Hello,

We make valve amplifier heads and want a passive speaker cabinet to sell with them: one 12 inch driver, for electric guitar on small stages. We expect to sell 5,000 a year.

The head stands on top of the cabinet. Our largest is 460 mm wide, 220 mm deep and 18 kg, on 10 mm high feet at 400 x 170 mm centres. People also sit on cabinets, so allow for 90 kg. To fit our customers' cars it must stay within 580 mm wide, 300 mm deep and 500 mm high. It should weigh under 16 kg and be carried in one hand, hanging upright.

We have chosen the type of driver: 8 ohms, 70 W, 3.5 kg and 126 mm deep behind its flange. The flange is 309 mm across, with four M5 bolts on a 297 mm circle. The basket's shoulder behind it is 281 mm across and 8 mm deep. A dealer must be able to change the driver with only a screwdriver.

Players use ordinary 6.35 mm plugs, straight or angled, and often link a second, equal cabinet to the first. Cables get tripped over: a plug must survive an 80 N knock, 40 mm behind the cabinet. The drummer behind should hear the guitar too, but the low notes mustn't go thin.

Cabinets live in vans and bars. The outside has to shrug off scuffs and spilt beer, and the cone needs protection from boots.

Without the driver, the cabinet should cost us no more than 75 dollars to make.

Regards,
Product manager

# The design

**What the loads come to**

The heaviest vertical load is a person on the top, 90 kg x 9.81 = 880 N. The 18 kg head adds only 177 N at its feet, near the ends of the top. I expect about 11 kg of cabinet round the 3.5 kg driver, 14.6 kg in all, or 143 N. A jerk at 1.5 times that puts 215 N on the handle. For testing I round up: 1,000 N for the sitter, 200 N for the head, and 100 N, 45 mm behind the cabinet, for a knock on a plug.

One driver at 70 W and 8 ohms draws √(70/8) = 3.0 A. With a second cabinet linked, the input jack carries 5.9 A.

**How much of the back to leave open**

A closed back keeps the low notes but sends little to the drummer. A fully open back does the opposite. Even at the 580 x 300 mm limit, the way from the front of the cone round one side to its rear is under 1 m. Half a wavelength of a guitar's low E, 82 Hz, is 343 / (2 x 82) = 2.1 m, so with an open back the low notes would largely cancel.

I choose a screwed rear panel with one port, 250 x 150 mm with round ends. That is 17% of the panel. The rest of the panel holds back the rear wave and carries the jacks.

**A box that a head can stand on**

The shell is 520 x 260 mm outside, which takes the 460 x 220 mm head with a margin all round. It is 430 mm high and stands on 15 mm feet. The driver ends about 97 mm short of the rear panel.

The walls are 15 mm plywood. If the top carried the sitter alone, as a simple beam over the 489 mm inside width, the moment would be 880 x 489 / 4 = 108 Nm. At the handle opening, less the rebate and the groove, the section modulus is about 5,400 mm3, which gives 20 MPa. Plywood of decent grade breaks at around 40 MPa, and the baffle and the rear cleat help from below.

**Round corners without thin corners**

Corners rounded to 25 mm suit vans and let a covering run round them. Finger-jointed walls rounded that far would keep only 11 mm of wood across the diagonal. I use a beech moulding in each corner, with its own inside radius, which keeps 17.5 mm. Each end of a wall has a tenon 5 mm thick and 12 mm long, glued into the moulding's 5.2 mm groove. The joints then lie on the flat, where they are sanded flush.

The tenon is placed from the wall's inner face, so an error in the plywood's thickness shows only outside, where the sander removes it.

**Carrying it from under the head**

A handle standing on the top needs finger room, and the head leaves only 10 mm. Two side handles need two hands. So a bought bar handle is sunk in the top. Its 4 mm flange lies in a 2 mm rebate and stands 2 mm proud, 8 mm below the head. Six screws share the 215 N jerk, 36 N each.

The driver, the baffle and the grille's steel mesh pull forward, the rear panel and its cleats pull back, and I estimate the centre of mass 11 mm in front of the middle of the depth. A bar in the middle would let the cabinet hang about 3 degrees out of upright, so the bar runs across 10 mm in front of it.

**Holding the driver**

The baffle is 15 mm MDF, glued into grooves 5 mm deep in all four walls, so it also braces the shell. Plywood would do, but MDF is flat and cheaper, and the 75 dollar limit decides it. Bare MDF would swell if drink came in through the cloth or the port, so its faces and the driver's hole are sealed with waterproof paint. The edges that are glued into the walls stay bare.

The driver goes in from the front, into T-nuts. From the rear, the cross rail would keep its 309 mm flange from going straight in.

The 281 mm shoulder asks for a 282 mm hole. Cut straight through, that would leave 0.5 mm of board beside each T-nut's 14 mm flange. So the 282 mm bore goes only 9 mm deep from the front, and the last 6 mm closes to 275 mm. Each flange then has 4 mm beside it.

**A back that comes off and doesn't buzz**

The 12 mm plywood panel sits 5 mm inside the rim, so screw heads and jack plates don't stand out. Fourteen screws reach 19 mm into pine cleats and a pine cross rail. The rail backs the panel just above the port. Its lower edge shows there, and people will lift by it: 150 N at mid-span gives 150 x 451 / 4 / 3,750 = 4.5 MPa, and a 215 N jerk 6.5 MPa, which is low for pine. Vinyl lies between panel and supports.

**Two jacks in parallel**

Two 10 A jacks are wired tip to tip and sleeve to sleeve, so either one is the input. Each sits in a moulded plate whose cup sinks the nut, while the bushing stands 0.4 mm proud for angled plugs. The 80 N knock acts 45 mm from the panel's face and pulls the plate's top screw with about 65 N. The leads to the driver end in push-on connectors.

**Skin and grille**

Lacquer would need show-grade plywood and invisible joints. Black vinyl over sanded joints hides both, wipes clean and costs less. It goes round the shell in one strip, lapped underneath.

In front, a routed plywood frame carries the cloth. Eight hook-and-loop pads hold it 3 mm off the baffle, so it pulls off to show the driver's bolts. The cloth stays 7 mm clear of the driver.

A boot would push cloth alone through those 7 mm and on into the paper. So a steel mesh lies behind it, glued into a rebate in the frame's front, 5 mm clear of the driver. It is 2 mm sheet with 20 mm square holes at 25 mm pitch, 64% open, and weighs 1.1 kg. Per millimetre of width its webs have a stiffness of 27,300 Nmm2 and a bending strength of 47 Nmm. A leg weighs about 150 N. On the middle of the 427 x 337 mm window that bows the mesh by 0.014 x 150 x 337² / 27,300 = 9 mm, and the middle of the cone lies 44 mm behind it. Nearer the edge, the mesh meets the driver's raised rim before the paper. It folds at about 8 x 47 = 376 N, so a hard kick may still dent it.

**Making 5,000 a year**

- Walls, baffle, rear panel and grille frame are routed by CNC. Inside corners are round, and stock cutters make the edge radii.
- Cleats and rail are sawn from planed strip and drilled in a jig. Corner blocks are cut from one moulding.
- Vinyl and cloth are cut to pattern and turned in by hand, over rounded wood edges.
- The grille's mesh is punched from steel sheet and painted.
- Jack plates, 10,000 a year, are injection moulded in glass-filled nylon. Feet, 20,000 a year, are compression moulded in rubber. Both have draft.
- Driver, handle, jacks, fasteners, connectors, piping, ribbon and grille pads are bought.

**Order of assembly**

1. Paint the baffle's faces and the driver's hole, drive in the T-nuts, then glue the baffle between bottom and top.
2. Glue two corner blocks to each side and push the sides on.
3. Glue and screw the cleats, then glue in the rail.
4. Sand the joints, wrap the vinyl, then fit handle and feet.
5. Bolt in the driver and press on the finished grille.
6. Cover the rear panel, fit and wire the jacks, push on the connectors and close the back.

**Check against the brief**

- Size: met, 520 x 260 x 447 mm over feet and handle, within 580 x 300 x 500 mm.
- Head on top: met for size and feet. Its feet stand on the flat, outside the handle.
- 18 kg head and 90 kg sitter: 20 MPa by the sum above; to be tested.
- Mass under 16 kg: expected, 14.6 kg, but not shown, as the margin is only 1.4 kg. Before release the pieces must be summed with the suppliers' densities and a first cabinet weighed.
- One-hand carry: the strength and the upright hang are to be tested.
- Driver: flange, bolts and depth are met. Behind the shoulder, the basket must be under 275 mm across from 10 mm behind the flange; to be checked on a sample before ordering.
- Driver change with a screwdriver: met. It takes fourteen rear screws, two connectors pulled by hand, the grille and four bolts.
- Plugs and second cabinet: met, 5.9 A on 10 A jacks. An angled plug must hang down, between the plate's lower screws; turned up, it would meet the top screw's head.
- 80 N knock: to be tested.
- Sound behind and low notes: to be tested by listening.
- Scuffs and beer: the vinyl and the baffle's paint serve this; to be tested.
- Boots: the steel mesh keeps a leg's weight off the cone by the sum above; to be tested with a boot. A hard kick may dent it; whether the dent reaches the cone is open, and if it does, the mesh needs thicker sheet.
- 75 dollars: not costed; the mesh and the paint must be counted in. The MDF baffle, plain plywood under vinyl, the single corner moulding and sawn pine strips serve it.

The tightest spot is the 4.3 mm of MDF between each bolt hole and the shoulder's bore. It is the price of T-nuts on a 297 mm circle, and the full 7.8 mm is kept where their prongs bite.

design.py (build123d, millimetres) builds the pieces and their assembly, and ends with product, the parts list, where each made piece names the folder of its shop programs. Its other words: bodies: what moves as one, the first standing still; joins: how the copies of a body hold; joints: a tree, each at 0 in the pose drawn; cables: drawn only; order: each copy with the way it comes from, and how far; show: about six seconds of the product at work; in_place: wound, tied or threaded where it sits; carries: the load of its use; yearly: how many are made in a year; spec: the ratings, loads, sizes and flows of such a product.

FILE: design.py
"""Guitar speaker cabinet: one 12 inch driver, semi-open back, two parallel jacks. The back faces -y."""

from functools import cache
from math import cos, radians, sin

from build123d import *


# Shell; outside sizes are over the covering
WIDTH, HEIGHT, WALL = 520, 430, 15
DEPTH, VINYL = 260, 0.5
CORNER_R, COVE_R = 25, 15
RIM_R, EASE_R = 10, 2  # outer and inner edge of each rim, in the wood
BLOCK, TENON_T, TENON_L = 32, 5, 12  # a grooved moulding makes each round corner, and the walls are tenoned into it
GLUE_LINE, END_PLAY = 0.2, 0.5  # beside a tongue; at the end of a tongue or a sawn strip
GROOVE_DEPTH = 5  # for the baffle
LAP = 25  # the vinyl's one seam, in the middle of the underside
BOX_W, BOX_H, BOX_D = WIDTH - 2 * VINYL, HEIGHT - 2 * VINYL, DEPTH - 2 * VINYL
INNER_W, INNER_H = BOX_W - 2 * WALL, BOX_H - 2 * WALL
OPENING_W, OPENING_H = INNER_W - 2 * VINYL, INNER_H - 2 * VINYL
TOP_LENGTH, SIDE_LENGTH = BOX_W - 2 * BLOCK, BOX_H - 2 * BLOCK  # between the shoulders

# Handle, sunk in the top over the centre of mass
HANDLE_L, HANDLE_W, HANDLE_T, BAR_D = 170, 125, 4, 20
HANDLE_LET_IN = 2  # the flange lies in a rebate, which the vinyl lines
HANDLE_Y = 10  # in front of the middle of the depth
DISH_L, DISH_W, DISH_R, DISH_DEPTH, DISH_WALL = 130, 85, 12, 50, 3
HANDLE_SCREWS = [(x, y) for x in (-76, 0, 76) for y in (-54, 54)]

# Feet
FOOT_H, FOOT_D, FOOT_TIP_D, FOOT_X, FOOT_Y = 15, 27, 22, 210, 90
FOOT_BORE, FOOT_FLOOR, FOOT_WASHER_T = 11, 6, 0.8
FOOT_SPOTS = [(x, y) for x in (-FOOT_X, FOOT_X) for y in (-FOOT_Y, FOOT_Y)]
MID_Z = FOOT_H + HEIGHT / 2

# Rear panel; places are measured from its middle
REAR_GAP = 1
REAR_SET_IN = 5  # plates and screw heads stay inside the rim
REAR_T, TURN_IN = 12, 15  # the board, and the covering on its back
REAR_W, REAR_H, REAR_R = OPENING_W - 2 * (REAR_GAP + VINYL), OPENING_H - 2 * (REAR_GAP + VINYL), COVE_R - REAR_GAP - VINYL
PORT_W, PORT_H, PORT_DROP, PORT_EDGE_R = 250, 150, 85, 6
DARTS, DART_W = 5, 14  # in the turn-in at each end of the port
SCREW_X, SCREW_Z, PITCH_X, PITCH_Z, RAIL_PITCH = 235, 190, 166, 145, 235
EDGE_SCREWS = [(i * PITCH_X, z) for z in (-SCREW_Z, SCREW_Z) for i in (-1, 0, 1)] + [(x, i * PITCH_Z) for x in (-SCREW_X, SCREW_X) for i in (-1, 0, 1)]
RAIL_SCREWS = [(-RAIL_PITCH / 2, 0), (RAIL_PITCH / 2, 0)]
REAR_SCREWS = EDGE_SCREWS + RAIL_SCREWS
LABEL_W, LABEL_H, LABEL_T, LABEL_R, LABEL_Z = 92, 36, 0.5, 1, 117

# Jack plates and jacks
JACK_PITCH, JACK_Z = 61, 65
PLATE_D, PLATE_T, PLATE_EDGE_R, PLATE_SCREW_R, CUP_D = 51, 2, 1.5, 20, 23
CUP_DEPTH, CUP_FLOOR, CUP_DRAFT, CUP_HOLE_D = 3.5, 2.5, 3, 28  # the bushing stands just proud, so that an angled plug seats too
CUP_BACK = CUP_DEPTH + CUP_FLOOR - PLATE_T
PLUG_D, BUSH_D, BUSH_PITCH, BUSH_LENGTH = 6.35, 9.5, 25.4 / 32, 7  # 1/4 inch phone jack, bushing 3/8-32 UNEF
NUT_AF, NUT_T, JACK_WASHER_D, JACK_WASHER_T = 12.7, 2.4, 18, 0.8
LUG_X, LUG_END, LOCK_WASHER_D, LOCK_WASHER_T = 8, 14, 16, 0.6
JACK_SPOTS = [(-JACK_PITCH / 2, JACK_Z), (JACK_PITCH / 2, JACK_Z)]
PLATE_HOLES = [(PLATE_SCREW_R * cos(radians(a)), PLATE_SCREW_R * sin(radians(a))) for a in (90, 210, 330)]
PLATE_SCREWS = [(x + u, z + v) for x, z in JACK_SPOTS for u, v in PLATE_HOLES]
WIRE_D, CLIP_BORE, CLIP_W, CLIP_T, CLIP_SCREW = 2.6, 4.8, 9.5, 1, (9, LABEL_Z)  # a P-clip squeezes the driver's leads on the inner face

# Cleats and cross rail
RAIL_H = 30
CLEAT, HOUSING = 25, 6
PAD_D = 24  # vinyl under the rail's screws, as thick as the turn-in under the others
CLEAT_Y = REAR_SET_IN + REAR_T + 2 * VINYL
CLEAT_MID_Y = CLEAT_Y + CLEAT / 2 - DEPTH / 2
LONG_CLEAT, SIDE_CLEAT = TOP_LENGTH - 2 * END_PLAY, INNER_H - 2 * (CLEAT + END_PLAY)
RAIL_LENGTH = INNER_W - 2 * (CLEAT - HOUSING + END_PLAY)

# Holes for the screws
CLEAR_D, PILOT_D, SINK_D = 5, 3, 8.2
SMALL_CLEAR_D, SMALL_PILOT_D = 3.2, 2
HANDLE_CLEAR_D, HANDLE_PILOT_D, HANDLE_SINK_D = 3.8, 2.5, 7.1
CLEAT_PILOT, WALL_PILOT = 21, 11

# Baffle and driver; the driver's sizes run back from its flange
BAFFLE_T, BAFFLE_FRONT, TONGUE_STOP, TONGUE_R = 15, 240, 35, 4.5
GROOVE_Y = BAFFLE_FRONT - BAFFLE_T / 2 - DEPTH / 2
DRIVER_DROP = 10
BOLT_CIRCLE, FLANGE_D = 297, 309  # the standard seat of a 12 inch guitar driver, with four M5 bolts
BASKET_D, SHOULDER_DEPTH = 281, 8  # the basket's shoulder
GASKET_BORE, GASKET_T = 283, 1  # the hard card gasket that comes on its flange
CUTOUT_D = 275  # at the inner face, where the T-nuts bite
REBATE_D, REBATE_DEPTH = BASKET_D + 1, 9  # in the front face, for the basket's shoulder
BOLT_SPOTS = [(BOLT_CIRCLE / 2 * cos(radians(a)), BOLT_CIRCLE / 2 * sin(radians(a))) for a in range(45, 360, 90)]
TNUT_D, TNUT_T = 14, 1.2
BOLT_D, BOLT_CLEAR_D, BARREL_D, BARREL_HOLE_D, BARREL_LENGTH = 5, 6.5, 6.5, 6.4, 8
SPRING_WASHER_T = 1.2
MAGNET_D, POLE_PLATE_D, MAGNET_LABEL_D = 150, 135, 120
WINDOW_IN, WINDOW_OUT, WINDOW_ANGLE, RIVET_PITCH, RIVET_Y = 85, 124, 68, 25, 79
STEEL, BASKET_DEPTH, SHELF, MAGNET_T, POLE_PLATE_T = 1, 90, 82, 20, 8
COIL_R, CONE_R, CONE_DEPTH, PAPER, CONE_TRAVEL = 22.5, 125, 70, 0.5, 2
TAB_W, TAB_T, TAB_LENGTH, TAB_PITCH, TAB_Y, BOARD_T = 4.8, 0.5, 10, 24, 96, 1.5  # 4.8 x 0.5 quick-connect tabs
CONNECTOR_LENGTH, CONNECTOR_GRIP, CONNECTOR_PINCH = 16, 7, 0.05
FLANGE_Y, DRIVER_Z = BAFFLE_FRONT + GASKET_T, MID_Z - DRIVER_DROP

# Grille
CLOTH, PIPING_D, PIPING_TAIL, GRILLE_GAP = 0.5, 4, 1, 1
FRAME_INSET = GRILLE_GAP + PIPING_TAIL + CLOTH
FRAME_W, FRAME_H, FRAME_R = OPENING_W - 2 * FRAME_INSET, OPENING_H - 2 * FRAME_INSET, COVE_R - FRAME_INSET
FRAME_T, FRAME_BORDER, FRAME_WINDOW_R = 12, 28, 50
MESH_T, MESH_SEAT, MESH_R, MESH_HOLE, MESH_PITCH, MESH_COUNT = 2, 8, 10, 20, 25, (17, 13)  # steel, against boots
MESH_W, MESH_H = FRAME_W - 2 * (FRAME_BORDER - MESH_SEAT), FRAME_H - 2 * (FRAME_BORDER - MESH_SEAT)
CLOTH_NOTCH = TURN_IN + 1
BEAD_Z = FRAME_T / 2 + CLOTH + PIPING_D / 2
RIBBON_W, RIBBON_T = 20, 0.4
HOOK_L, HOOK_W, HOOK_T = 60, 12, 3  # hook-and-loop pads, as mated, hold the frame clear of the baffle
HOOK_IN = FRAME_BORDER - HOOK_W / 2
HOOK_SPOTS = [(x, s * (FRAME_H / 2 - HOOK_IN), 0) for s in (-1, 1) for x in (-180, 0, 180)] + [(s * (FRAME_W / 2 - HOOK_IN), 0, 90) for s in (-1, 1)]
STAPLE_W, STAPLE_LEG, STAPLE_WIRE, STAPLE_PITCH, STAPLE_IN = 10, 8, 0.6, 85, 9
STAPLE_SPOTS = [((i + 0.5) * STAPLE_PITCH, s * (FRAME_H / 2 - STAPLE_IN), 0) for s in (-1, 1) for i in range(-3, 3)]
STAPLE_SPOTS += [(s * (FRAME_W / 2 - STAPLE_IN), i * STAPLE_PITCH, 90) for s in (-1, 1) for i in range(-2, 3)]

UP = (Align.CENTER, Align.CENTER, Align.MIN)
DOWN = (Align.CENTER, Align.CENTER, Align.MAX)


def ring(outside, bore, thickness, z=0):
    with BuildPart() as washer:
        with BuildSketch(Plane.XY.offset(z)):
            Circle(outside / 2)
            Circle(bore / 2, mode=Mode.SUBTRACT)
        extrude(amount=thickness)
    return washer.part


def rounded_box(width, height, depth, corner_r, edge_r):
    """A box about its middle, with round corners seen along z and round edges at both ends."""
    with BuildPart() as box:
        with BuildSketch():
            RectangleRounded(width, height, corner_r)
        extrude(amount=depth / 2, both=True)
        fillet(box.edges().filter_by(Plane.XY), edge_r)
    return box.part


# ---- Shell


def wall_board(length, screw_pitch):
    """A wall with its inner face on z = 0: rounded rims, a tenon at each end, the baffle's groove, pilots for its cleat."""
    with BuildPart() as wall:
        Box(length + 2 * TENON_L, BOX_D, WALL, align=UP)
        fillet(wall.edges().filter_by(Axis.X).group_by(Axis.Z)[-1], RIM_R)
        fillet(wall.edges().filter_by(Axis.X).group_by(Axis.Z)[0], EASE_R)
        with Locations((0, 0, 0), (0, 0, WALL)), GridLocations(length + TENON_L, 0, 2, 1):
            Box(TENON_L, DEPTH, WALL - TENON_T, mode=Mode.SUBTRACT)
        with Locations((0, GROOVE_Y)):
            Box(length, BAFFLE_T + 2 * GLUE_LINE, GROOVE_DEPTH, align=UP, mode=Mode.SUBTRACT)
        with Locations((0, CLEAT_MID_Y)), GridLocations(screw_pitch, 0, 2, 1):
            Cylinder(PILOT_D / 2, WALL_PILOT, align=UP, mode=Mode.SUBTRACT)
    return wall.part


def handle_holes(screw_d):
    with BuildSketch() as holes:
        RectangleRounded(DISH_L + 2 * END_PLAY, DISH_W + 2 * END_PLAY, DISH_R + END_PLAY)
        with Locations(*HANDLE_SCREWS):
            Circle(screw_d / 2)
    return holes.sketch


def handle_rebate(skin):
    """The room for the handle's flange inside a skin; the top's inner face is on z = 0."""
    play = END_PLAY + VINYL - skin
    with BuildPart() as rebate:
        with BuildSketch(Plane.XY.offset(WALL - HANDLE_LET_IN + skin)):
            RectangleRounded(HANDLE_L + 2 * play, HANDLE_W + 2 * play, DISH_R + play)
        extrude(amount=HANDLE_LET_IN + VINYL)
    return rebate.part


def make_top_panel():
    with BuildPart() as top:
        add(wall_board(TOP_LENGTH, PITCH_X))
        with Locations((0, HANDLE_Y)):
            add(handle_rebate(0), mode=Mode.SUBTRACT)
        extrude(Pos(0, HANDLE_Y) * handle_holes(HANDLE_PILOT_D), WALL, mode=Mode.SUBTRACT)
    return top.part


def make_bottom_panel():
    with BuildPart() as bottom:
        add(wall_board(TOP_LENGTH, PITCH_X))
        with Locations(*FOOT_SPOTS):
            Cylinder(PILOT_D / 2, WALL, align=UP, mode=Mode.SUBTRACT)
    return bottom.part


def make_side_panel():
    return wall_board(SIDE_LENGTH, PITCH_Z)


def make_corner_block():
    """A whole corner of the shell from rim to rim, its outer faces on x = 0 and y = 0, with a groove for each wall."""
    with BuildPart() as block:
        Box(BLOCK, BLOCK, BOX_D, align=(Align.MIN, Align.MIN, Align.CENTER))
        add(Pos(BOX_W / 2, BOX_H / 2) * shell_ring(0), mode=Mode.INTERSECT)
        with Locations(Location((BLOCK, WALL / 2), 0), Location((WALL / 2, BLOCK), 90)):
            Box(2 * (TENON_L + END_PLAY), TENON_T + GLUE_LINE, DEPTH, mode=Mode.SUBTRACT)
    return block.part


def make_baffle():
    """Inner face on z = 0; a tongue on each edge enters the groove of its wall, and glue fills the play at the corners."""
    reach = 2 * (GROOVE_DEPTH - END_PLAY)
    with BuildPart() as baffle:
        with BuildSketch() as outline:
            RectangleRounded(INNER_W - 2 * END_PLAY, INNER_H - 2 * END_PLAY, COVE_R + VINYL - END_PLAY)
            Rectangle(INNER_W - 2 * TONGUE_STOP, INNER_H + reach)
            fillet(outline.vertices().sort_by_distance((0, 0))[:4], TONGUE_R)
            Rectangle(INNER_W + reach, INNER_H - 2 * TONGUE_STOP)
            fillet(outline.vertices().filter_by(lambda v: abs(v.Y) < INNER_H / 2 - CORNER_R).sort_by_distance((0, 0))[:4], TONGUE_R)
            with Locations((0, -DRIVER_DROP)):
                Circle(CUTOUT_D / 2, mode=Mode.SUBTRACT)
                with Locations(*BOLT_SPOTS):
                    Circle(BARREL_HOLE_D / 2, mode=Mode.SUBTRACT)
        extrude(amount=-BAFFLE_T)
        with Locations((0, -DRIVER_DROP, -BAFFLE_T)):
            Cylinder(REBATE_D / 2, REBATE_DEPTH, align=UP, mode=Mode.SUBTRACT)
    return baffle.part


def cleat_strip(length, pitch, from_wall):
    """Along x, glued on z = 0, its seat for the rear panel toward -y. Its own screws stand between the panel's."""
    with BuildPart() as cleat:
        Box(length, CLEAT, CLEAT, align=DOWN)
        with Locations(Location((0, 0, -CLEAT), (180, 0, 0))), GridLocations(pitch, 0, 2, 1):
            CounterSinkHole(CLEAR_D / 2, SINK_D / 2, counter_sink_angle=90)
        with Locations(Location((0, -CLEAT / 2, -from_wall), (90, 0, 0))), GridLocations(pitch, 0, 3, 1):
            Cylinder(PILOT_D / 2, CLEAT_PILOT, align=DOWN, mode=Mode.SUBTRACT)
    return cleat.part


def make_long_cleat():
    return cleat_strip(LONG_CLEAT, PITCH_X, INNER_H / 2 - SCREW_Z)


def make_side_cleat():
    with BuildPart() as cleat:
        add(cleat_strip(SIDE_CLEAT, PITCH_Z, INNER_W / 2 - SCREW_X))
        with Locations((0, 0, -CLEAT)):
            Box(RAIL_H + 2 * GLUE_LINE, CLEAT, HOUSING, align=UP, mode=Mode.SUBTRACT)
    return cleat.part


def make_cross_rail():
    with BuildPart() as rail:
        Box(RAIL_LENGTH, RAIL_H, CLEAT, align=DOWN)
        fillet(rail.edges().filter_by(Axis.X), EASE_R)  # a hand in the port meets it
        with Locations(*RAIL_SCREWS):
            Cylinder(PILOT_D / 2, CLEAT_PILOT, align=DOWN, mode=Mode.SUBTRACT)
    return rail.part


def make_rail_pad():
    return ring(PAD_D, CLEAR_D, VINYL)


def shell_ring(grow):
    """The glued shell, grown by a skin; its rear rim is toward +z."""
    with BuildPart() as ring:
        add(rounded_box(BOX_W + 2 * grow, BOX_H + 2 * grow, BOX_D + 2 * grow, CORNER_R - VINYL + grow, RIM_R + grow))
        with BuildSketch():
            RectangleRounded(INNER_W - 2 * grow, INNER_H - 2 * grow, COVE_R + VINYL - grow)
        extrude(amount=DEPTH, both=True, mode=Mode.SUBTRACT)
        fillet([e for rim in ring.faces().filter_by(Plane.XY) for e in rim.inner_wires()[0].edges()], EASE_R + grow)
    return ring.part


def make_shell_covering():
    """One strip of vinyl round the shell, turned in as far as the cleats and the baffle.
    Its ends lap underneath; over the rims the lap is cut through to a butt, which is drawn closed."""
    with BuildPart() as covering:
        add(shell_ring(VINYL))
        add(shell_ring(0), mode=Mode.SUBTRACT)
        with BuildSketch(Plane.XY.offset(DEPTH / 2 - CLEAT_Y)):
            Rectangle(INNER_W + WALL / 2, INNER_H + WALL / 2)
        extrude(amount=CLEAT_Y - BAFFLE_FRONT, mode=Mode.SUBTRACT)
        with BuildSketch(Plane.XZ.offset(HEIGHT / 2)):
            Rectangle(LAP, BOX_D - 2 * (RIM_R + END_PLAY))
        extrude(amount=VINYL)
        with BuildSketch(Plane.XZ), Locations(*FOOT_SPOTS):
            Circle(CLEAR_D / 2)
        extrude(amount=HEIGHT, mode=Mode.SUBTRACT)
        with Locations(Location((0, INNER_H / 2, -HANDLE_Y), (-90, 0, 0))):
            add(handle_rebate(0))
            add(handle_rebate(VINYL), mode=Mode.SUBTRACT)
        extrude(Plane.XZ * (Pos(0, -HANDLE_Y) * handle_holes(HANDLE_CLEAR_D)), -HEIGHT, mode=Mode.SUBTRACT)
    return covering.part


def make_foot():
    """Its seat on z = 0; screw and washer lie in the bore, clear of the floor."""
    with BuildPart() as foot:
        Cone(FOOT_TIP_D / 2, FOOT_D / 2, FOOT_H, align=DOWN)
        with BuildSketch(Plane.XY.offset(-FOOT_FLOOR)):
            Circle(FOOT_BORE / 2)
        extrude(amount=FOOT_FLOOR - FOOT_H, taper=-2, mode=Mode.SUBTRACT)
        fillet(foot.edges().group_by(Axis.Z)[0], 1)
        Hole(CLEAR_D / 2)
    return foot.part


# ---- Back


def rear_board(grow):
    """The rear panel, grown by a skin; its inner face is on z = 0."""
    with BuildPart() as board:
        with BuildSketch(Plane.XY.offset(-grow)):
            RectangleRounded(REAR_W + 2 * grow, REAR_H + 2 * grow, REAR_R + grow)
            with Locations((0, -PORT_DROP)):
                SlotOverall(PORT_W + 2 * (VINYL - grow), PORT_H + 2 * (VINYL - grow), mode=Mode.SUBTRACT)
        extrude(amount=REAR_T + 2 * grow)
        fillet(board.faces().sort_by(Axis.Z)[-1].inner_wires()[0].edges(), PORT_EDGE_R + grow)
        fillet(board.faces().sort_by(Axis.Z)[-1].outer_wire().edges(), EASE_R + grow)
    return board.part


def rear_holes(small_d):
    with BuildSketch() as holes:
        with Locations(*REAR_SCREWS):
            Circle(CLEAR_D / 2)
        with Locations(*JACK_SPOTS):
            Circle(CUP_HOLE_D / 2)
        with Locations(*PLATE_SCREWS):
            Circle(small_d / 2)
    return holes.sketch


def make_rear_panel():
    with BuildPart() as panel:
        add(rear_board(0))
        extrude(rear_holes(SMALL_PILOT_D), REAR_T, mode=Mode.SUBTRACT)
        with Locations(CLIP_SCREW):
            Hole(SMALL_PILOT_D / 2)
    return panel.part


def make_rear_covering():
    """Vinyl over the panel's face, turned round its edge and through the port."""
    with BuildPart() as covering:
        add(rear_board(VINYL))
        add(rear_board(0), mode=Mode.SUBTRACT)
        with BuildSketch():  # the bare part of the back
            Rectangle(REAR_W - 2 * TURN_IN, REAR_H - 2 * TURN_IN)
            with Locations((0, -PORT_DROP)):
                SlotOverall(PORT_W + 2 * TURN_IN, PORT_H + 2 * TURN_IN, mode=Mode.SUBTRACT)
            for side, start in ((1, -90), (-1, 90)):
                step = 180 / (DARTS + 1)
                with Locations((side * (PORT_W - PORT_H) / 2, -PORT_DROP)), PolarLocations(PORT_H / 2 + 1, DARTS, start + step, 180 - step):
                    Polygon((0, 0), (TURN_IN, -DART_W / 2), (TURN_IN, DART_W / 2), align=None)
        extrude(amount=-VINYL, mode=Mode.SUBTRACT)
        extrude(rear_holes(SMALL_CLEAR_D), 2 * REAR_T, both=True, mode=Mode.SUBTRACT)
    return covering.part


def make_jack_plate():
    """A flange on z = 0 with a cup that sinks the jack's nut below its face."""
    with BuildPart() as plate:
        with BuildSketch():
            Circle(PLATE_D / 2)
        extrude(amount=PLATE_T, taper=CUP_DRAFT)
        with BuildSketch():
            Circle(CUP_D / 2 + PLATE_T)
        extrude(amount=-CUP_BACK, taper=CUP_DRAFT)
        with BuildSketch(Plane.XY.offset(PLATE_T)):
            Circle(CUP_D / 2)
        extrude(amount=-CUP_DEPTH, taper=CUP_DRAFT, mode=Mode.SUBTRACT)
        fillet(plate.edges().group_by(Axis.Z)[-1], PLATE_EDGE_R)
        fillet(plate.edges().group_by(Axis.Z)[0], 2)
        floor, seat = plate.faces().filter_by(Plane.XY).sort_by(Axis.Z)[1:3]
        fillet([*floor.edges(), *seat.inner_wires()[0].edges()], PLATE_T / 4)
        Hole(BUSH_D / 2 + 0.1)
        with Locations(*PLATE_HOLES):
            Hole(SMALL_CLEAR_D / 2)
    return plate.part


def make_rating_plate():
    with BuildPart() as label:
        with BuildSketch():
            RectangleRounded(LABEL_W, LABEL_H, LABEL_R)
        extrude(amount=LABEL_T)
    return label.part


# ---- Grille


def make_grille_frame():
    """About its middle, the front toward +z."""
    with BuildPart() as frame:
        add(rounded_box(FRAME_W, FRAME_H, FRAME_T, FRAME_R, EASE_R))
        with BuildSketch():
            RectangleRounded(FRAME_W - 2 * FRAME_BORDER, FRAME_H - 2 * FRAME_BORDER, FRAME_WINDOW_R)
        extrude(amount=FRAME_T, both=True, mode=Mode.SUBTRACT)
        with BuildSketch(Plane.XY.offset(FRAME_T / 2 - MESH_T)):  # the mesh's rebate
            RectangleRounded(MESH_W + 2 * END_PLAY, MESH_H + 2 * END_PLAY, MESH_R + END_PLAY)
        extrude(amount=FRAME_T, mode=Mode.SUBTRACT)
    return frame.part

def make_grille_mesh():
    """A punched sheet, flush with the front of the frame and placed from the frame's middle."""
    with BuildPart() as mesh:
        with BuildSketch(Plane.XY.offset(FRAME_T / 2 - MESH_T)):
            RectangleRounded(MESH_W, MESH_H, MESH_R)
            with GridLocations(MESH_PITCH, MESH_PITCH, *MESH_COUNT):
                Rectangle(MESH_HOLE, MESH_HOLE, mode=Mode.SUBTRACT)
        extrude(amount=MESH_T)
    return mesh.part


def make_grille_cloth():
    """Four flaps fold round the frame onto its back; the corners between them are notched."""
    with BuildPart() as cloth:
        add(rounded_box(FRAME_W + 2 * CLOTH, FRAME_H + 2 * CLOTH, FRAME_T + 2 * CLOTH, FRAME_R + CLOTH, EASE_R + CLOTH))
        add(rounded_box(FRAME_W, FRAME_H, FRAME_T, FRAME_R, EASE_R), mode=Mode.SUBTRACT)
        Box(FRAME_W - 2 * TURN_IN, FRAME_H - 2 * TURN_IN, FRAME_T, align=DOWN, mode=Mode.SUBTRACT)
        with GridLocations(FRAME_W, FRAME_H, 2, 2):
            Box(2 * CLOTH_NOTCH, 2 * CLOTH_NOTCH, 2 * FRAME_T, mode=Mode.SUBTRACT)
        with BuildSketch(Plane.XY.offset(FRAME_T / 2)):
            RectangleRounded(FRAME_W - 2 * EASE_R, FRAME_H - 2 * EASE_R, FRAME_R - EASE_R)
        extrude(amount=CLOTH)
    return cloth.part


def make_piping():
    """A bead round the cloth's edge, on a tail that is fixed to the side of the frame."""
    size = OPENING_W - 2 * GRILLE_GAP, OPENING_H - 2 * GRILLE_GAP, COVE_R - GRILLE_GAP
    with BuildPart() as piping:
        with BuildSketch(mode=Mode.PRIVATE) as run:
            RectangleRounded(*size)
        with BuildSketch(Plane.XZ):
            with Locations((size[0] / 2 - PIPING_D / 2, BEAD_Z)):
                Circle(PIPING_D / 2)
            with Locations((size[0] / 2, BEAD_Z)):
                Rectangle(PIPING_TAIL, FRAME_T, align=Align.MAX)
        sweep(path=run.wire())
    return piping.part

def make_pull_tab():
    """A ribbon from the frame's back, under the piping and up in front of it; the frame's lower edge is on y = 0."""
    back, under, front = -FRAME_T / 2 - CLOTH, -CLOTH - PIPING_TAIL, BEAD_Z + PIPING_D / 2
    with BuildPart() as tab:
        with BuildSketch(Plane.YZ):
            with BuildLine():
                Polyline((TURN_IN, back), (under, back), (under, front), (TURN_IN, front))
                offset(amount=RIBBON_T, side=Side.LEFT)
            make_face()
        extrude(amount=RIBBON_W / 2, both=True)
        with Locations((0, STAPLE_IN, back)), GridLocations(STAPLE_W - STAPLE_WIRE, 0, 2, 1):  # pierced by its staple
            Box(STAPLE_WIRE, STAPLE_WIRE, RIBBON_T, align=DOWN, mode=Mode.SUBTRACT)
    return tab.part


# ---- Bought: the driver, its flange on z = 0 and its magnet toward +z


def turned_skin(points, thickness, radius):
    """A thin wall of revolution along a line of (r, z) points."""
    with BuildPart() as skin:
        with BuildSketch(Plane.XZ):
            with BuildLine():
                FilletPolyline(*points, radius=radius)
                offset(amount=thickness, side=Side.LEFT)
            make_face()
        revolve(axis=Axis.Z)
    return skin.part


def make_driver_basket():
    rim, mouth = FLANGE_D / 2, BASKET_D / 2
    flange = [(rim, -5), (rim, 0), (mouth, 0)]
    wall = [(mouth - 2, SHOULDER_DEPTH), (WINDOW_OUT + 2, 24), (WINDOW_IN - 2, SHELF)]
    magnet_seat = [(66, SHELF), (62, BASKET_DEPTH), (28, BASKET_DEPTH)]
    with BuildPart() as basket:
        add(turned_skin(flange + wall + magnet_seat, STEEL, 1.2))
        with BuildSketch(mode=Mode.PRIVATE) as window:
            with BuildLine():
                outer = CenterArc((0, 0), WINDOW_OUT, -WINDOW_ANGLE / 2, WINDOW_ANGLE)
                inner = CenterArc((0, 0), WINDOW_IN, -WINDOW_ANGLE / 2 + 6, WINDOW_ANGLE - 12)
                Line(outer @ 0, inner @ 0)
                Line(outer @ 1, inner @ 1)
            make_face()
            fillet(window.vertices().group_by(Axis.X)[-1], 20)
            fillet(window.vertices().group_by(Axis.X)[0], 6)
        with BuildSketch():
            with PolarLocations(0, 4):
                add(window.sketch)
            with GridLocations(RIVET_PITCH, 2 * RIVET_Y, 2, 2):
                Circle(1.5)
            with Locations(*BOLT_SPOTS):
                Circle(BOLT_CLEAR_D / 2)
        extrude(amount=BASKET_DEPTH, both=True, mode=Mode.SUBTRACT)
    return basket.part


def make_driver_gasket():
    with BuildPart() as gasket:
        add(ring(FLANGE_D, GASKET_BORE, GASKET_T))
        with Locations(*BOLT_SPOTS):
            Hole(BOLT_CLEAR_D / 2)
    return gasket.part


def make_driver_top_plate():
    return ring(POLE_PLATE_D, 2 * COIL_R + 1.6, POLE_PLATE_T, BASKET_DEPTH)


def make_driver_magnet():
    return ring(MAGNET_D, 60, MAGNET_T, BASKET_DEPTH + POLE_PLATE_T)


def make_driver_back_plate():
    with BuildPart() as plate, Locations((0, 0, BASKET_DEPTH + POLE_PLATE_T + MAGNET_T)):
        Cylinder(POLE_PLATE_D / 2, POLE_PLATE_T, align=UP)
        chamfer(plate.edges().sort_by(Axis.Z)[-1], 1)
        Cylinder(COIL_R - 1, MAGNET_T + POLE_PLATE_T, align=DOWN)
    return plate.part


def make_driver_label():
    with BuildPart() as label, Locations((0, 0, BASKET_DEPTH + 2 * POLE_PLATE_T + MAGNET_T)):
        Cylinder(MAGNET_LABEL_D / 2, LABEL_T, align=UP)
    return label.part


def make_driver_spider():
    seat = SHELF - STEEL
    waves = [(r, seat - 3 * (k % 2)) for k, r in enumerate(range(70, 26, -5))]
    return turned_skin([(76, seat), *waves, (COIL_R, seat)], PAPER, 1)


def make_driver_surround():
    """The cone's corrugated edge, with the front gasket that lies on it."""
    mouth = BASKET_D / 2
    waves = [(mouth - 1 - 3 * k, -STEEL - 2.5 * (k % 2)) for k in range(5)]
    with BuildPart() as surround:
        add(ring(FLANGE_D - 3 * STEEL, 2 * mouth + 2, -6, -STEEL))
        add(turned_skin([(mouth + 2, -STEEL), *waves, (CONE_R, -STEEL)], PAPER, 0.8))
        with Locations(*BOLT_SPOTS):
            Hole(5.5)
    return surround.part


def make_driver_cone():
    """Cone, dust cap, former and voice coil, which move as one."""
    cap_r, cap_z = 50, CONE_DEPTH * 0.72
    with BuildPart() as cone:
        with BuildSketch(Plane.XZ):
            Polygon((CONE_R, -STEEL), (COIL_R, CONE_DEPTH), (COIL_R, BASKET_DEPTH + POLE_PLATE_T + 1), (COIL_R - PAPER, BASKET_DEPTH + POLE_PLATE_T + 1),
                    (COIL_R - PAPER, CONE_DEPTH - PAPER), (CONE_R, -STEEL - 2 * PAPER), align=None)
            with BuildLine():
                front = TangentArc((0, cap_z - 18), (cap_r, cap_z), tangent=(1, 0))
                behind = TangentArc((0, cap_z - 18 + PAPER), (cap_r - PAPER, cap_z + PAPER), tangent=(1, 0))
                Line(front @ 0, behind @ 0)
                Line(front @ 1, behind @ 1)
            make_face()
        revolve(axis=Axis.Z)
        add(ring(2 * COIL_R + 0.8, 2 * COIL_R, POLE_PLATE_T + 2, BASKET_DEPTH - 1))
    return cone.part


def make_driver_terminal_board():
    with BuildPart() as board:
        with BuildSketch(Plane.XY.offset(SHELF)), Locations((0, (RIVET_Y + TAB_Y) / 2)):
            RectangleRounded(RIVET_PITCH + 15, TAB_Y - RIVET_Y + 10, 3)
            with Locations((0, (TAB_Y - RIVET_Y) / 2)), GridLocations(TAB_PITCH, 0, 2, 1):
                Rectangle(TAB_W, TAB_T, mode=Mode.SUBTRACT)
        extrude(amount=BOARD_T)
    return board.part


def make_driver_tab():
    with BuildPart() as tab:
        Box(TAB_W, TAB_T, TAB_LENGTH, align=UP)
        Box(TAB_W, TAB_T, 2 * BOARD_T, align=DOWN)
    return tab.part


# ---- Bought: handle, jacks, connectors and fasteners


def make_handle():
    """A dish with a bar across it; the flange's seat is on z = 0."""
    with BuildPart() as handle:
        with BuildSketch():
            RectangleRounded(DISH_L, DISH_W, DISH_R)
        extrude(amount=-DISH_DEPTH)
        with BuildSketch():
            RectangleRounded(HANDLE_L, HANDLE_W, DISH_R)
        extrude(amount=HANDLE_T)
        with BuildSketch(Plane.XY.offset(DISH_WALL - DISH_DEPTH)):
            RectangleRounded(DISH_L - 2 * DISH_WALL, DISH_W - 2 * DISH_WALL, DISH_R - DISH_WALL)
        extrude(amount=DISH_DEPTH + HANDLE_T, mode=Mode.SUBTRACT)
        fillet(handle.edges().group_by(Axis.Z)[-1], HANDLE_T / 2)
        with Locations(*[(x, y, HANDLE_T) for x, y in HANDLE_SCREWS]):
            CounterSinkHole(HANDLE_CLEAR_D / 2, HANDLE_SINK_D / 2, counter_sink_angle=90)
        with Locations((0, 0, -BAR_D / 2)):
            Cylinder(BAR_D / 2, DISH_L - DISH_WALL, rotation=(0, 90, 0))
    return handle.part


def make_jack():
    """Open mono jack; its shoulder on z = 0, the tip spring behind it, a solder lug to each side."""
    with BuildPart() as jack:
        Cylinder(BUSH_D / 2, BUSH_LENGTH, align=UP)
        Cylinder(LUG_X + 1.5, 4, align=DOWN)
        Hole(PLUG_D / 2 + 0.025)
        with GridLocations(2 * LUG_X, 0, 2, 1):
            Box(0.5, 4, LUG_END, align=DOWN)
        with BuildSketch(Plane.YZ):
            with BuildLine():
                FilletPolyline((LUG_X, -2), (LUG_X, -12), (2, -17), (5, -21), radius=1)
                offset(amount=0.4, side=Side.LEFT)
            make_face()
        extrude(amount=2.5, both=True)
    return jack.part


def make_jack_nut():
    with BuildPart() as nut:
        with BuildSketch():
            RegularPolygon(NUT_AF / 2, 6, major_radius=False, rotation=30)
            Circle(BUSH_D / 2, mode=Mode.SUBTRACT)
        extrude(amount=NUT_T)
    return nut.part


def make_connector():
    """Push-on receptacle, its mouth on z = 0, with the barrel that is crimped on the wire."""
    with BuildPart() as connector:
        Box(TAB_W + 1.2, 2.4, CONNECTOR_GRIP + 1, align=UP)
        Cylinder(1.6, CONNECTOR_LENGTH, align=UP)
        Box(TAB_W, TAB_T - CONNECTOR_PINCH, CONNECTOR_GRIP, align=UP, mode=Mode.SUBTRACT)
    return connector.part


def make_cable_clip():
    """P-clip on z = 0: a loop along y for two wires, and a doubled tail with the screw's hole."""
    with BuildPart() as clip:
        with BuildSketch(Plane.XZ):
            Rectangle(CLIP_SCREW[0] + CLIP_W / 2, 2 * CLIP_T, align=Align.MIN)
            with Locations((0, CLIP_BORE / 2 + CLIP_T)):
                Circle(CLIP_BORE / 2 + CLIP_T)
                Circle(CLIP_BORE / 2, mode=Mode.SUBTRACT)
        extrude(amount=CLIP_W / 2, both=True)
        with Locations((CLIP_SCREW[0], 0)):
            Hole(SMALL_CLEAR_D / 2)
    return clip.part


def make_t_nut():
    # The flange is notched where four prongs are lanced; the prongs, which bite into the board, are left off
    with BuildPart() as nut:
        Cylinder(TNUT_D / 2, TNUT_T, align=UP)
        with PolarLocations(TNUT_D / 2, 4):
            Box(5, 1.5, TNUT_T, align=UP, mode=Mode.SUBTRACT)
        Cylinder(BARREL_D / 2, BARREL_LENGTH, align=DOWN)
        Hole(BOLT_D / 2)
    return nut.part


def make_staple():
    """Its crown lies on z = 0."""
    with BuildPart() as staple:
        Box(STAPLE_W, STAPLE_WIRE, STAPLE_WIRE, align=UP)
        with GridLocations(STAPLE_W - STAPLE_WIRE, 0, 2, 1):
            Box(STAPLE_WIRE, STAPLE_WIRE, STAPLE_LEG - STAPLE_WIRE, align=DOWN)
    return staple.part


def screw(head, d, length, point):
    """A head with a cross recess, on a shank toward -z."""
    with BuildPart() as body:
        add(head)
        Cylinder(d / 2, length, align=DOWN)
        chamfer(body.edges().sort_by(Axis.Z)[0], point * d)
        with BuildSketch(body.faces().sort_by(Axis.Z)[-1]):
            Rectangle(1.1 * d, 0.25 * d)
            Rectangle(0.25 * d, 1.1 * d)
        extrude(amount=-0.45 * d, mode=Mode.SUBTRACT)
    return body.part


@cache
def pan_screw(d, length, head_d, head_h, point=0.4):
    with BuildPart() as head:
        Cylinder(head_d / 2, head_h, align=UP)
        fillet(head.edges().sort_by(Axis.Z)[-1], head_h / 2)
    return screw(head.part, d, length, point)


@cache
def wood_screw(d, length):
    return screw(Cone(d / 2, d, d / 2, align=DOWN), d, length, 0.4)


if __name__ == "__main__":
    def facing_back(y, z=MID_Z):
        return Pos(0, y, z) * Rot(X=90)

    middle = Pos(0, DEPTH / 2, MID_Z)
    top_wall, bottom_wall = (middle * Rot(Y=a) * Pos(Z=INNER_H / 2) for a in (0, 180))
    side_walls = [middle * Rot(Y=a) * Pos(Z=INNER_W / 2) for a in (-90, 90)]
    corners = [facing_back(DEPTH / 2) * Pos(x * BOX_W / 2, z * BOX_H / 2) * Rot(Z=a) for x, z, a in ((-1, -1, 0), (1, -1, 90), (1, 1, 180), (-1, 1, 270))]
    cleat_screws = [wall * Pos(s * pitch / 2, CLEAT_MID_Y, -CLEAT) * Rot(X=180)
                    for wall, pitch in zip([top_wall, bottom_wall, *side_walls], [PITCH_X, PITCH_X, PITCH_Z, PITCH_Z]) for s in (-1, 1)]
    feet = [Pos(x, DEPTH / 2 + y, FOOT_H) for x, y in FOOT_SPOTS]
    baffle, back, face = facing_back(BAFFLE_FRONT - BAFFLE_T), facing_back(CLEAT_Y - VINYL), facing_back(REAR_SET_IN)
    driver = facing_back(FLANGE_Y, DRIVER_Z)
    bolt_seats = [driver * Pos(*spot, -STEEL) * Rot(X=180) for spot in BOLT_SPOTS]
    tabs = [driver * Pos(s * TAB_PITCH / 2, TAB_Y, SHELF + BOARD_T) for s in (-1, 1)]
    grille = facing_back(BAFFLE_FRONT + HOOK_T + FRAME_T / 2) * Rot(Y=180)
    frame_back = facing_back(BAFFLE_FRONT + HOOK_T)
    handle = top_wall * Pos(0, HANDLE_Y, WALL - HANDLE_LET_IN + VINYL)
    plates = [face * Pos(*spot) for spot in JACK_SPOTS]
    cup_floor = PLATE_T - CUP_DEPTH
    side_panel, corner_block, long_cleat, side_cleat = make_side_panel(), make_corner_block(), make_long_cleat(), make_side_cleat()
    foot, jack_plate, jack, t_nut, staple = make_foot(), make_jack_plate(), make_jack(), make_t_nut(), make_staple()

    assembly = Compound(children=[
        bottom_wall * make_bottom_panel(),  # Bottom panel-1
        top_wall * make_top_panel(),  # Top panel-1
        *[wall * side_panel for wall in side_walls],  # Side panel
        baffle * make_baffle(),  # Baffle-1
        *[corner * corner_block for corner in corners],  # Corner block
        *[wall * Pos(Y=CLEAT_MID_Y) * long_cleat for wall in (top_wall, bottom_wall)],  # Long cleat
        *[wall * Pos(Y=CLEAT_MID_Y) * side_cleat for wall in side_walls],  # Side cleat
        *[place * wood_screw(4, 35) for place in cleat_screws],  # Cleat screw
        facing_back(CLEAT_Y) * make_cross_rail(),  # Cross rail-1
        *[facing_back(CLEAT_Y) * Pos(*spot) * make_rail_pad() for spot in RAIL_SCREWS],  # Rail pad
        facing_back(DEPTH / 2) * make_shell_covering(),  # Shell covering-1
        handle * make_handle(),  # Handle-1
        *[handle * Pos(*spot, HANDLE_T) * wood_screw(3.5, 16) for spot in HANDLE_SCREWS],  # Handle screw
        *[place * foot for place in feet],  # Foot
        *[place * Pos(Z=-FOOT_FLOOR - FOOT_WASHER_T) * ring(9, 4.3, FOOT_WASHER_T) for place in feet],  # Foot washer
        *[place * Pos(Z=-FOOT_FLOOR - FOOT_WASHER_T) * Rot(X=180) * pan_screw(4.2, 19, 8, 3.5) for place in feet],  # Foot screw
        *[baffle * Pos(x, z - DRIVER_DROP) * t_nut for x, z in BOLT_SPOTS],  # T-nut
        driver * make_driver_gasket(),  # Driver gasket-1
        driver * make_driver_basket(),  # Driver basket-1
        driver * make_driver_top_plate(),  # Driver top plate-1
        driver * make_driver_magnet(),  # Driver magnet-1
        driver * make_driver_back_plate(),  # Driver back plate-1
        driver * make_driver_label(),  # Driver label-1
        driver * make_driver_spider(),  # Driver spider-1
        driver * make_driver_surround(),  # Driver surround-1
        driver * make_driver_cone(),  # Driver cone-1
        driver * make_driver_terminal_board(),  # Driver terminal board-1
        *[place * make_driver_tab() for place in tabs],  # Driver tab
        *[place * Pos(Z=TAB_LENGTH - CONNECTOR_GRIP) * make_connector() for place in tabs],  # Connector
        *[place * ring(9.2, 5.1, SPRING_WASHER_T) for place in bolt_seats],  # Spring washer
        *[place * Pos(Z=SPRING_WASHER_T) * pan_screw(BOLT_D, 20, 9.5, 3.7, 0.1) for place in bolt_seats],  # Driver bolt
        grille * make_grille_frame(),  # Grille frame-1
        grille * make_grille_mesh(),  # Grille mesh-1
        grille * make_grille_cloth(),  # Grille cloth-1
        grille * make_piping(),  # Piping-1
        grille * Pos(Y=-FRAME_H / 2) * make_pull_tab(),  # Pull tab-1
        *[frame_back * Pos(x, z, CLOTH) * Rot(Z=a) * staple for x, z, a in STAPLE_SPOTS],  # Staple
        frame_back * Pos(0, STAPLE_IN - FRAME_H / 2, CLOTH + RIBBON_T) * staple,  # Staple-23
        *[frame_back * Pos(x, z) * Rot(Z=a) * Box(HOOK_L, HOOK_W, HOOK_T, align=UP) for x, z, a in HOOK_SPOTS],  # Grille pad
        back * make_rear_panel(),  # Rear panel-1
        back * make_rear_covering(),  # Rear covering-1
        *[place * jack_plate for place in plates],  # Jack plate
        *[place * Pos(Z=-CUP_BACK - LOCK_WASHER_T) * jack for place in plates],  # Jack
        *[place * ring(LOCK_WASHER_D, BUSH_D + 0.2, LOCK_WASHER_T, -CUP_BACK - LOCK_WASHER_T) for place in plates],  # Jack lock washer
        *[place * ring(JACK_WASHER_D, BUSH_D + 0.2, JACK_WASHER_T, cup_floor) for place in plates],  # Jack washer
        *[place * Pos(Z=cup_floor + JACK_WASHER_T) * make_jack_nut() for place in plates],  # Jack nut
        *[face * Pos(*spot, PLATE_T) * pan_screw(2.9, 13, 5.5, 2.4) for spot in PLATE_SCREWS],  # Plate screw
        back * Pos(Y=LABEL_Z) * Rot(X=180) * make_cable_clip(),  # Cable clip-1
        back * Pos(*CLIP_SCREW, -2 * CLIP_T) * Rot(X=180) * pan_screw(2.9, 9.5, 5.5, 2.4),  # Clip screw-1
        face * Pos(Y=LABEL_Z) * make_rating_plate(),  # Rating plate-1
        *[face * Pos(*spot) * pan_screw(4.2, 32, 8, 3.5) for spot in REAR_SCREWS],  # Rear screw
    ])


def copies(name, count):
    return [f"{name}-{k + 1}" for k in range(count)]


def made(folder, material, finish, **more):
    return {"folder": folder, "material": material, "finish": finish, **more}


def of_driver(material, finish):
    return {"bought": "12 inch guitar loudspeaker 8 ohm 70 W", "material": material, "finish": finish}


def wire(colour, *points):
    return {"d": WIRE_D, "finish": f"{colour} plastic", "through": [["cabinet", at, way] for at, way in points]}


def lug(jack, side):
    """Side -1 is a jack's tip lug, 1 its sleeve lug."""
    return [JACK_SPOTS[jack][0] + side * LUG_X, REAR_SET_IN + CUP_BACK + LOCK_WASHER_T + LUG_END, MID_Z + JACK_Z]

def driver_lead(colour, jack, side):
    """From a lug, clear of the plug, up through the clip, and in a slack loop to the connector's barrel."""
    x, y, z = lug(jack, side)
    in_clip = [[side * CLIP_BORE / 4, CLEAT_Y - VINYL + CLIP_T + CLIP_BORE / 2, MID_Z + LABEL_Z + end] for end in (-CLIP_W, CLIP_W)]
    barrel = [side * TAB_PITCH / 2, FLANGE_Y - SHELF - BOARD_T - TAB_LENGTH + CONNECTOR_GRIP - CONNECTOR_LENGTH, DRIVER_Z + TAB_Y]
    slack = [([side * 110, 55, z + 95], [side, 0, 0]), ([side * 210, 80, z + 45], BELOW), ([side * 120, 95, z + 5], [-side, 0, 0])]
    return wire(colour, ([x, y, z], FRONT), ([x, y + 15, z + 15], ABOVE), *[(at, ABOVE) for at in in_clip], *slack, (barrel, FRONT))


def flexible_lead(side):
    """From a tab through the basket's top window to the neck of the cone, where the coil's ends come out."""
    tab = [side * TAB_PITCH / 2, FLANGE_Y - SHELF + BOARD_T, DRIVER_Z + TAB_Y]
    neck = [side * TAB_PITCH / 2, FLANGE_Y - CONE_DEPTH + 19, DRIVER_Z + 48]
    return {"d": 1, "finish": "copper", "through": [["cabinet", tab, FRONT], ["cone", neck, FRONT]]}


BACK, FRONT, LEFT, RIGHT, ABOVE, BELOW = [0, -1, 0], [0, 1, 0], [-1, 0, 0], [1, 0, 0], [0, 0, 1], [0, 0, -1]
BLACK_VINYL = "#403f3f plastic"
WALLS = ["Top panel-1", "Bottom panel-1", *copies("Side panel", 2)]
CLEATS = copies("Long cleat", 2) + copies("Side cleat", 2)
DRIVER = [f"Driver {part}-1" for part in ("basket", "gasket", "top plate", "magnet", "back plate", "label", "spider", "surround", "cone", "terminal board")] + copies("Driver tab", 2)

product = {
    "name": "Guitar speaker cabinet, 1 x 12 inch, semi-open back",
    "yearly": 5000,
    "pieces": {
        "Top panel": made("top_panel", "plywood", "plywood"),
        "Bottom panel": made("bottom_panel", "plywood", "plywood"),
        "Side panel": made("side_panel", "plywood", "plywood"),
        "Baffle": made("baffle", "MDF", "black paint"),  # waterproof; the glued edges stay bare
        "Corner block": made("corner_block", "beech", "beech"),
        "Long cleat": made("long_cleat", "pine", "pine"),
        "Side cleat": made("side_cleat", "pine", "pine"),
        "Cross rail": made("cross_rail", "pine", "black paint"),
        # Pads and coverings are vinyl on a cloth backing
        "Rail pad": made("rail_pad", "PVC", BLACK_VINYL),
        "Shell covering": made("shell_covering", "PVC", BLACK_VINYL, set=True, flexible=True),
        "Rear panel": made("rear_panel", "plywood", "plywood"),
        "Rear covering": made("rear_covering", "PVC", BLACK_VINYL, set=True),
        "Jack plate": made("jack_plate", "PA6-GF30", "#2e2e2d plastic"),
        "Rating plate": made("rating_plate", "PC", "#141212 plastic"),
        "Foot": made("foot", "rubber", "black rubber"),
        "Grille frame": made("grille_frame", "plywood", "black paint"),
        "Grille mesh": made("grille_mesh", "mild steel S235", "black paint"),
        "Grille cloth": made("grille_cloth", "fabric", "black fabric"),
        "Piping": {"bought": "vinyl piping 4 mm, by the metre", "material": "PVC", "finish": "black plastic"},  # its ends butt underneath; drawn endless
        "Pull tab": {"bought": "polyester ribbon 20 mm, by the metre", "material": "fabric", "finish": "black fabric"},
        "Grille pad": {"bought": "self-adhesive hook-and-loop tape 12 mm, by the metre", "material": "fabric", "finish": "black fabric"},  # hooks and loops are drawn as one
        "Staple": {"bought": "staple 10 x 8", "material": "mild steel S235", "finish": "zinc steel"},

        "Handle": {"bought": "recessed bar handle 170 x 125", "material": "ABS", "finish": "black plastic"},
        "Driver basket": of_driver("steel DC01", "#4a3410 paint"),
        "Driver gasket": of_driver("card", "black paint"),
        "Driver top plate": of_driver("mild steel S235", "zinc steel"),
        "Driver magnet": {**of_driver("ferrite", "#6d6150 paint"), "grams": 1300},
        "Driver back plate": of_driver("mild steel S235", "zinc steel"),
        "Driver label": of_driver("PET", "black plastic"),
        "Driver spider": of_driver("fabric", "#b08a3c fabric"),
        "Driver surround": of_driver("card", "black paint"),
        "Driver cone": of_driver("card", "#0c0c0c paint"),
        "Driver terminal board": of_driver("bakelite", "brown plastic"),
        "Driver tab": of_driver("brass C260", "tin"),
        "Connector": {"bought": "push-on crimp connector 4.8 x 0.5", "material": "brass C260", "finish": "brass"},
        "Jack": {"bought": "6.35 mm mono jack socket 10 A", "material": "brass C260", "finish": "nickel",
                 "threads": [{"male": True, "d": BUSH_D, "pitch": BUSH_PITCH, "from": [0, 0, 0], "to": [0, 0, BUSH_LENGTH]}]},
        "Jack lock washer": {"bought": "toothed lock washer 3/8 inch", "material": "spring steel", "finish": "zinc steel"},  # drawn without its teeth
        "Jack washer": {"bought": "jack washer 3/8 inch", "material": "stainless steel 304", "finish": "blackened steel"},
        "Jack nut": {"bought": "jack nut 3/8-32", "material": "brass C360", "finish": "nickel",
                     "threads": [{"male": False, "d": BUSH_D, "pitch": BUSH_PITCH, "from": [0, 0, 0], "to": [0, 0, NUT_T]}]},
        "T-nut": {"bought": "pronged T-nut M5 x 8", "material": "steel DC01", "finish": "blackened steel",
                  "threads": [{"male": False, "d": BOLT_D, "pitch": 0.8, "from": [0, 0, -BARREL_LENGTH], "to": [0, 0, TNUT_T]}]},
        "Spring washer": {"bought": "spring lock washer DIN 127 M5", "material": "spring steel", "finish": "blackened steel"},  # drawn flat and unsplit
        "Driver bolt": {"bought": "ISO7045 M5x20", "finish": "blackened steel"},
        "Cable clip": {"bought": "nylon P-clip 4.8 mm", "material": "PA6", "finish": "black plastic"},
        "Clip screw": {"bought": "TAPPING 2.9x9.5"},
        "Cleat screw": {"bought": "WOOD 4x35"},
        "Foot washer": {"bought": "ISO7089 M4"},
        "Foot screw": {"bought": "TAPPING 4.2x19"},
        "Handle screw": {"bought": "WOOD 3.5x16", "finish": "blackened steel"},
        "Plate screw": {"bought": "TAPPING 2.9x13", "finish": "blackened steel"},
        "Rear screw": {"bought": "TAPPING 4.2x32", "finish": "blackened steel"},
    },
    "bodies": {"cabinet": ["Bottom panel-1"], "cone": ["Driver cone-1"]},
    "joins": [
        *[["Baffle-1", wall, "glue"] for wall in WALLS],
        *[[cleat, wall, "glue"] for cleat, wall in zip(CLEATS, WALLS)],
        *[[f"Corner block-{k + 1}", WALLS[i], "glue"] for k, pair in enumerate([(1, 2), (1, 3), (0, 3), (0, 2)]) for i in pair],
        *[["Cross rail-1", cleat, "glue"] for cleat in CLEATS[2:]],
        *[[pad, "Cross rail-1", "glue"] for pad in copies("Rail pad", 2)],
        *[["Shell covering-1", wood, "glue"] for wood in WALLS + copies("Corner block", 4)],
        *[[nut, "Baffle-1", "press"] for nut in copies("T-nut", 4)],  # hammered in; the prongs keep it from turning, and the bolt draws it home
        *[[f"Connector-{k}", f"Driver tab-{k}", "press"] for k in (1, 2)],  # its rolled edges spring on the tab and a pip latches; it pulls off by hand
        ["Rear covering-1", "Rear panel-1", "glue"],
        ["Rating plate-1", "Rear covering-1", "glue"],
        ["Grille mesh-1", "Grille frame-1", "glue"],
        ["Grille cloth-1", "Grille frame-1", "glue"],
        *[[pad, wood, "glue"] for pad in copies("Grille pad", len(HOOK_SPOTS)) for wood in ("Grille frame-1", "Baffle-1")],  # loops on the frame, hooks on the baffle
        ["Piping-1", "Grille cloth-1", "glue"],
    ],
    "joints": [{"name": "cone", "type": "slide", "on": "cabinet", "moves": "cone", "at": [0, FLANGE_Y - SHELF, DRIVER_Z], "axis": FRONT, "range": [-CONE_TRAVEL, CONE_TRAVEL]}],
    "cables": [
        # Tip to tip and sleeve to sleeve
        wire("red", (lug(0, -1), FRONT), ([-LUG_X, 45, MID_Z + JACK_Z + 20], RIGHT), (lug(1, -1), BACK)),
        wire("black", (lug(0, 1), FRONT), ([LUG_X, 55, MID_Z + JACK_Z], RIGHT), (lug(1, 1), BACK)),
        # Tip to plus and sleeve to minus, with slack to set the back aside and pull the connectors
        driver_lead("red", 0, -1),
        driver_lead("black", 1, 1),
        flexible_lead(-1),
        flexible_lead(1),
    ],
    "order": [
        {"put": ["Bottom panel-1"]},
        {"group": "baffle", "steps": [{"put": ["Baffle-1"]}, {"put": copies("T-nut", 4), "from": BACK, "travel": 15}]},
        {"put": ["@baffle"], "from": ABOVE, "travel": 30},
        {"put": ["Top panel-1"], "from": ABOVE, "travel": 30},
        *[{"group": f"side {k}", "steps": [
            {"put": [f"Side panel-{k}"]},
            {"put": [f"Corner block-{k}"], "from": BELOW, "travel": 30},
            {"put": [f"Corner block-{5 - k}"], "from": ABOVE, "travel": 30}]} for k in (1, 2)],
        {"put": ["@side 1"], "from": LEFT, "travel": 40},
        {"put": ["@side 2"], "from": RIGHT, "travel": 40},
        {"put": CLEATS[:2], "from": BACK, "travel": 50},
        {"put": CLEATS[2:], "from": BACK, "travel": 50},
        *[{"put": copies("Cleat screw", 8)[2 * k:2 * k + 2], "path": [[40 * v for v in way], [0, -50, 0]]} for k, way in enumerate((BELOW, ABOVE, RIGHT, LEFT))],
        {"put": ["Cross rail-1"], "from": BACK, "travel": 50},
        {"put": copies("Rail pad", 2), "from": BACK, "travel": 20},
        {"put": ["Shell covering-1"], "in_place": "wound"},  # wrapped by hand, once the joints are sanded flush
        {"put": ["Handle-1"], "from": ABOVE, "travel": 60},
        {"put": copies("Handle screw", len(HANDLE_SCREWS)), "from": ABOVE, "travel": 30},
        *[{"put": copies(name, 4), "from": BELOW, "travel": 30} for name in ("Foot", "Foot washer", "Foot screw")],
        {"put": DRIVER, "from": FRONT, "travel": 150},
        {"put": copies("Spring washer", 4), "from": FRONT, "travel": 30},
        {"put": copies("Driver bolt", 4), "from": FRONT, "travel": 40},
        {"group": "grille", "steps": [
            {"put": ["Grille frame-1"]},
            {"put": ["Grille mesh-1"], "from": FRONT, "travel": 20},
            {"put": ["Grille cloth-1"], "from": FRONT, "travel": 20},  # laid on flat, and only then folded round
            {"put": ["Piping-1"], "from": FRONT, "travel": 20},  # a soft length, led round the frame
            {"put": ["Pull tab-1"], "from": BELOW, "travel": 30},
            {"put": copies("Staple", len(STAPLE_SPOTS) + 1), "from": BACK, "travel": 20},
            {"put": copies("Grille pad", len(HOOK_SPOTS)), "from": BACK, "travel": 20}]},
        {"put": ["@grille"], "from": FRONT, "travel": 30},
        *[{"group": f"input {k}", "steps": [
            {"put": [f"Jack plate-{k}"]},
            {"put": [f"Jack lock washer-{k}"], "from": FRONT, "travel": 15},
            {"put": [f"Jack-{k}"], "from": FRONT, "travel": 15},
            {"put": [f"Jack washer-{k}"], "from": BACK, "travel": 15},
            {"put": [f"Jack nut-{k}"], "from": BACK, "travel": 15}]} for k in (1, 2)],
        {"group": "back", "steps": [
            {"put": ["Rear panel-1"]},
            {"put": ["Rear covering-1"], "from": BACK, "travel": 30},
            {"put": ["@input 1"], "from": BACK, "travel": 40},
            {"put": ["@input 2"], "from": BACK, "travel": 40},
            {"put": copies("Plate screw", 6), "from": BACK, "travel": 20},
            {"put": ["Cable clip-1"], "from": FRONT, "travel": 20},
            {"put": ["Clip screw-1"], "from": FRONT, "travel": 20}]},
        {"put": copies("Connector", 2), "from": BACK, "travel": 170},
        {"put": ["@back"], "from": BACK, "travel": 50},
        {"put": copies("Rear screw", 14), "from": BACK, "travel": 40},
        {"put": ["Rating plate-1"], "from": BACK, "travel": 20},
    ],
    "show": [{"move": {"cone": way * CONE_TRAVEL}, "seconds": 0.4} for way in [1, -1] * 7 + [0]],
    "carries": [{"on": ["Top panel-1"], "newtons": 200}],  # an amplifier head
    "spec": {
        "size": [WIDTH, DEPTH, HEIGHT + FOOT_H], "grams": 14600, "watts": 70, "volts": 24,
        "mates": [["Baffle-1", f"PCD {BOLT_CIRCLE}"]],
        "loads": [
            {"on": "Handle-1", "newtons": 215, "way": ABOVE, "at": [0, DEPTH / 2 + HANDLE_Y, FOOT_H + HEIGHT - HANDLE_LET_IN - BAR_D]},  # lifted with a jerk
            {"on": "Cross rail-1", "newtons": 150, "way": ABOVE},  # a hand in the port
            {"on": "Jack-1", "newtons": 100, "way": BELOW, "at": [JACK_SPOTS[0][0], -45, MID_Z + JACK_Z]},  # a knock on the plug
            {"on": "Top panel-1", "newtons": 1000, "way": BELOW},  # sat on
        ],
    },
}
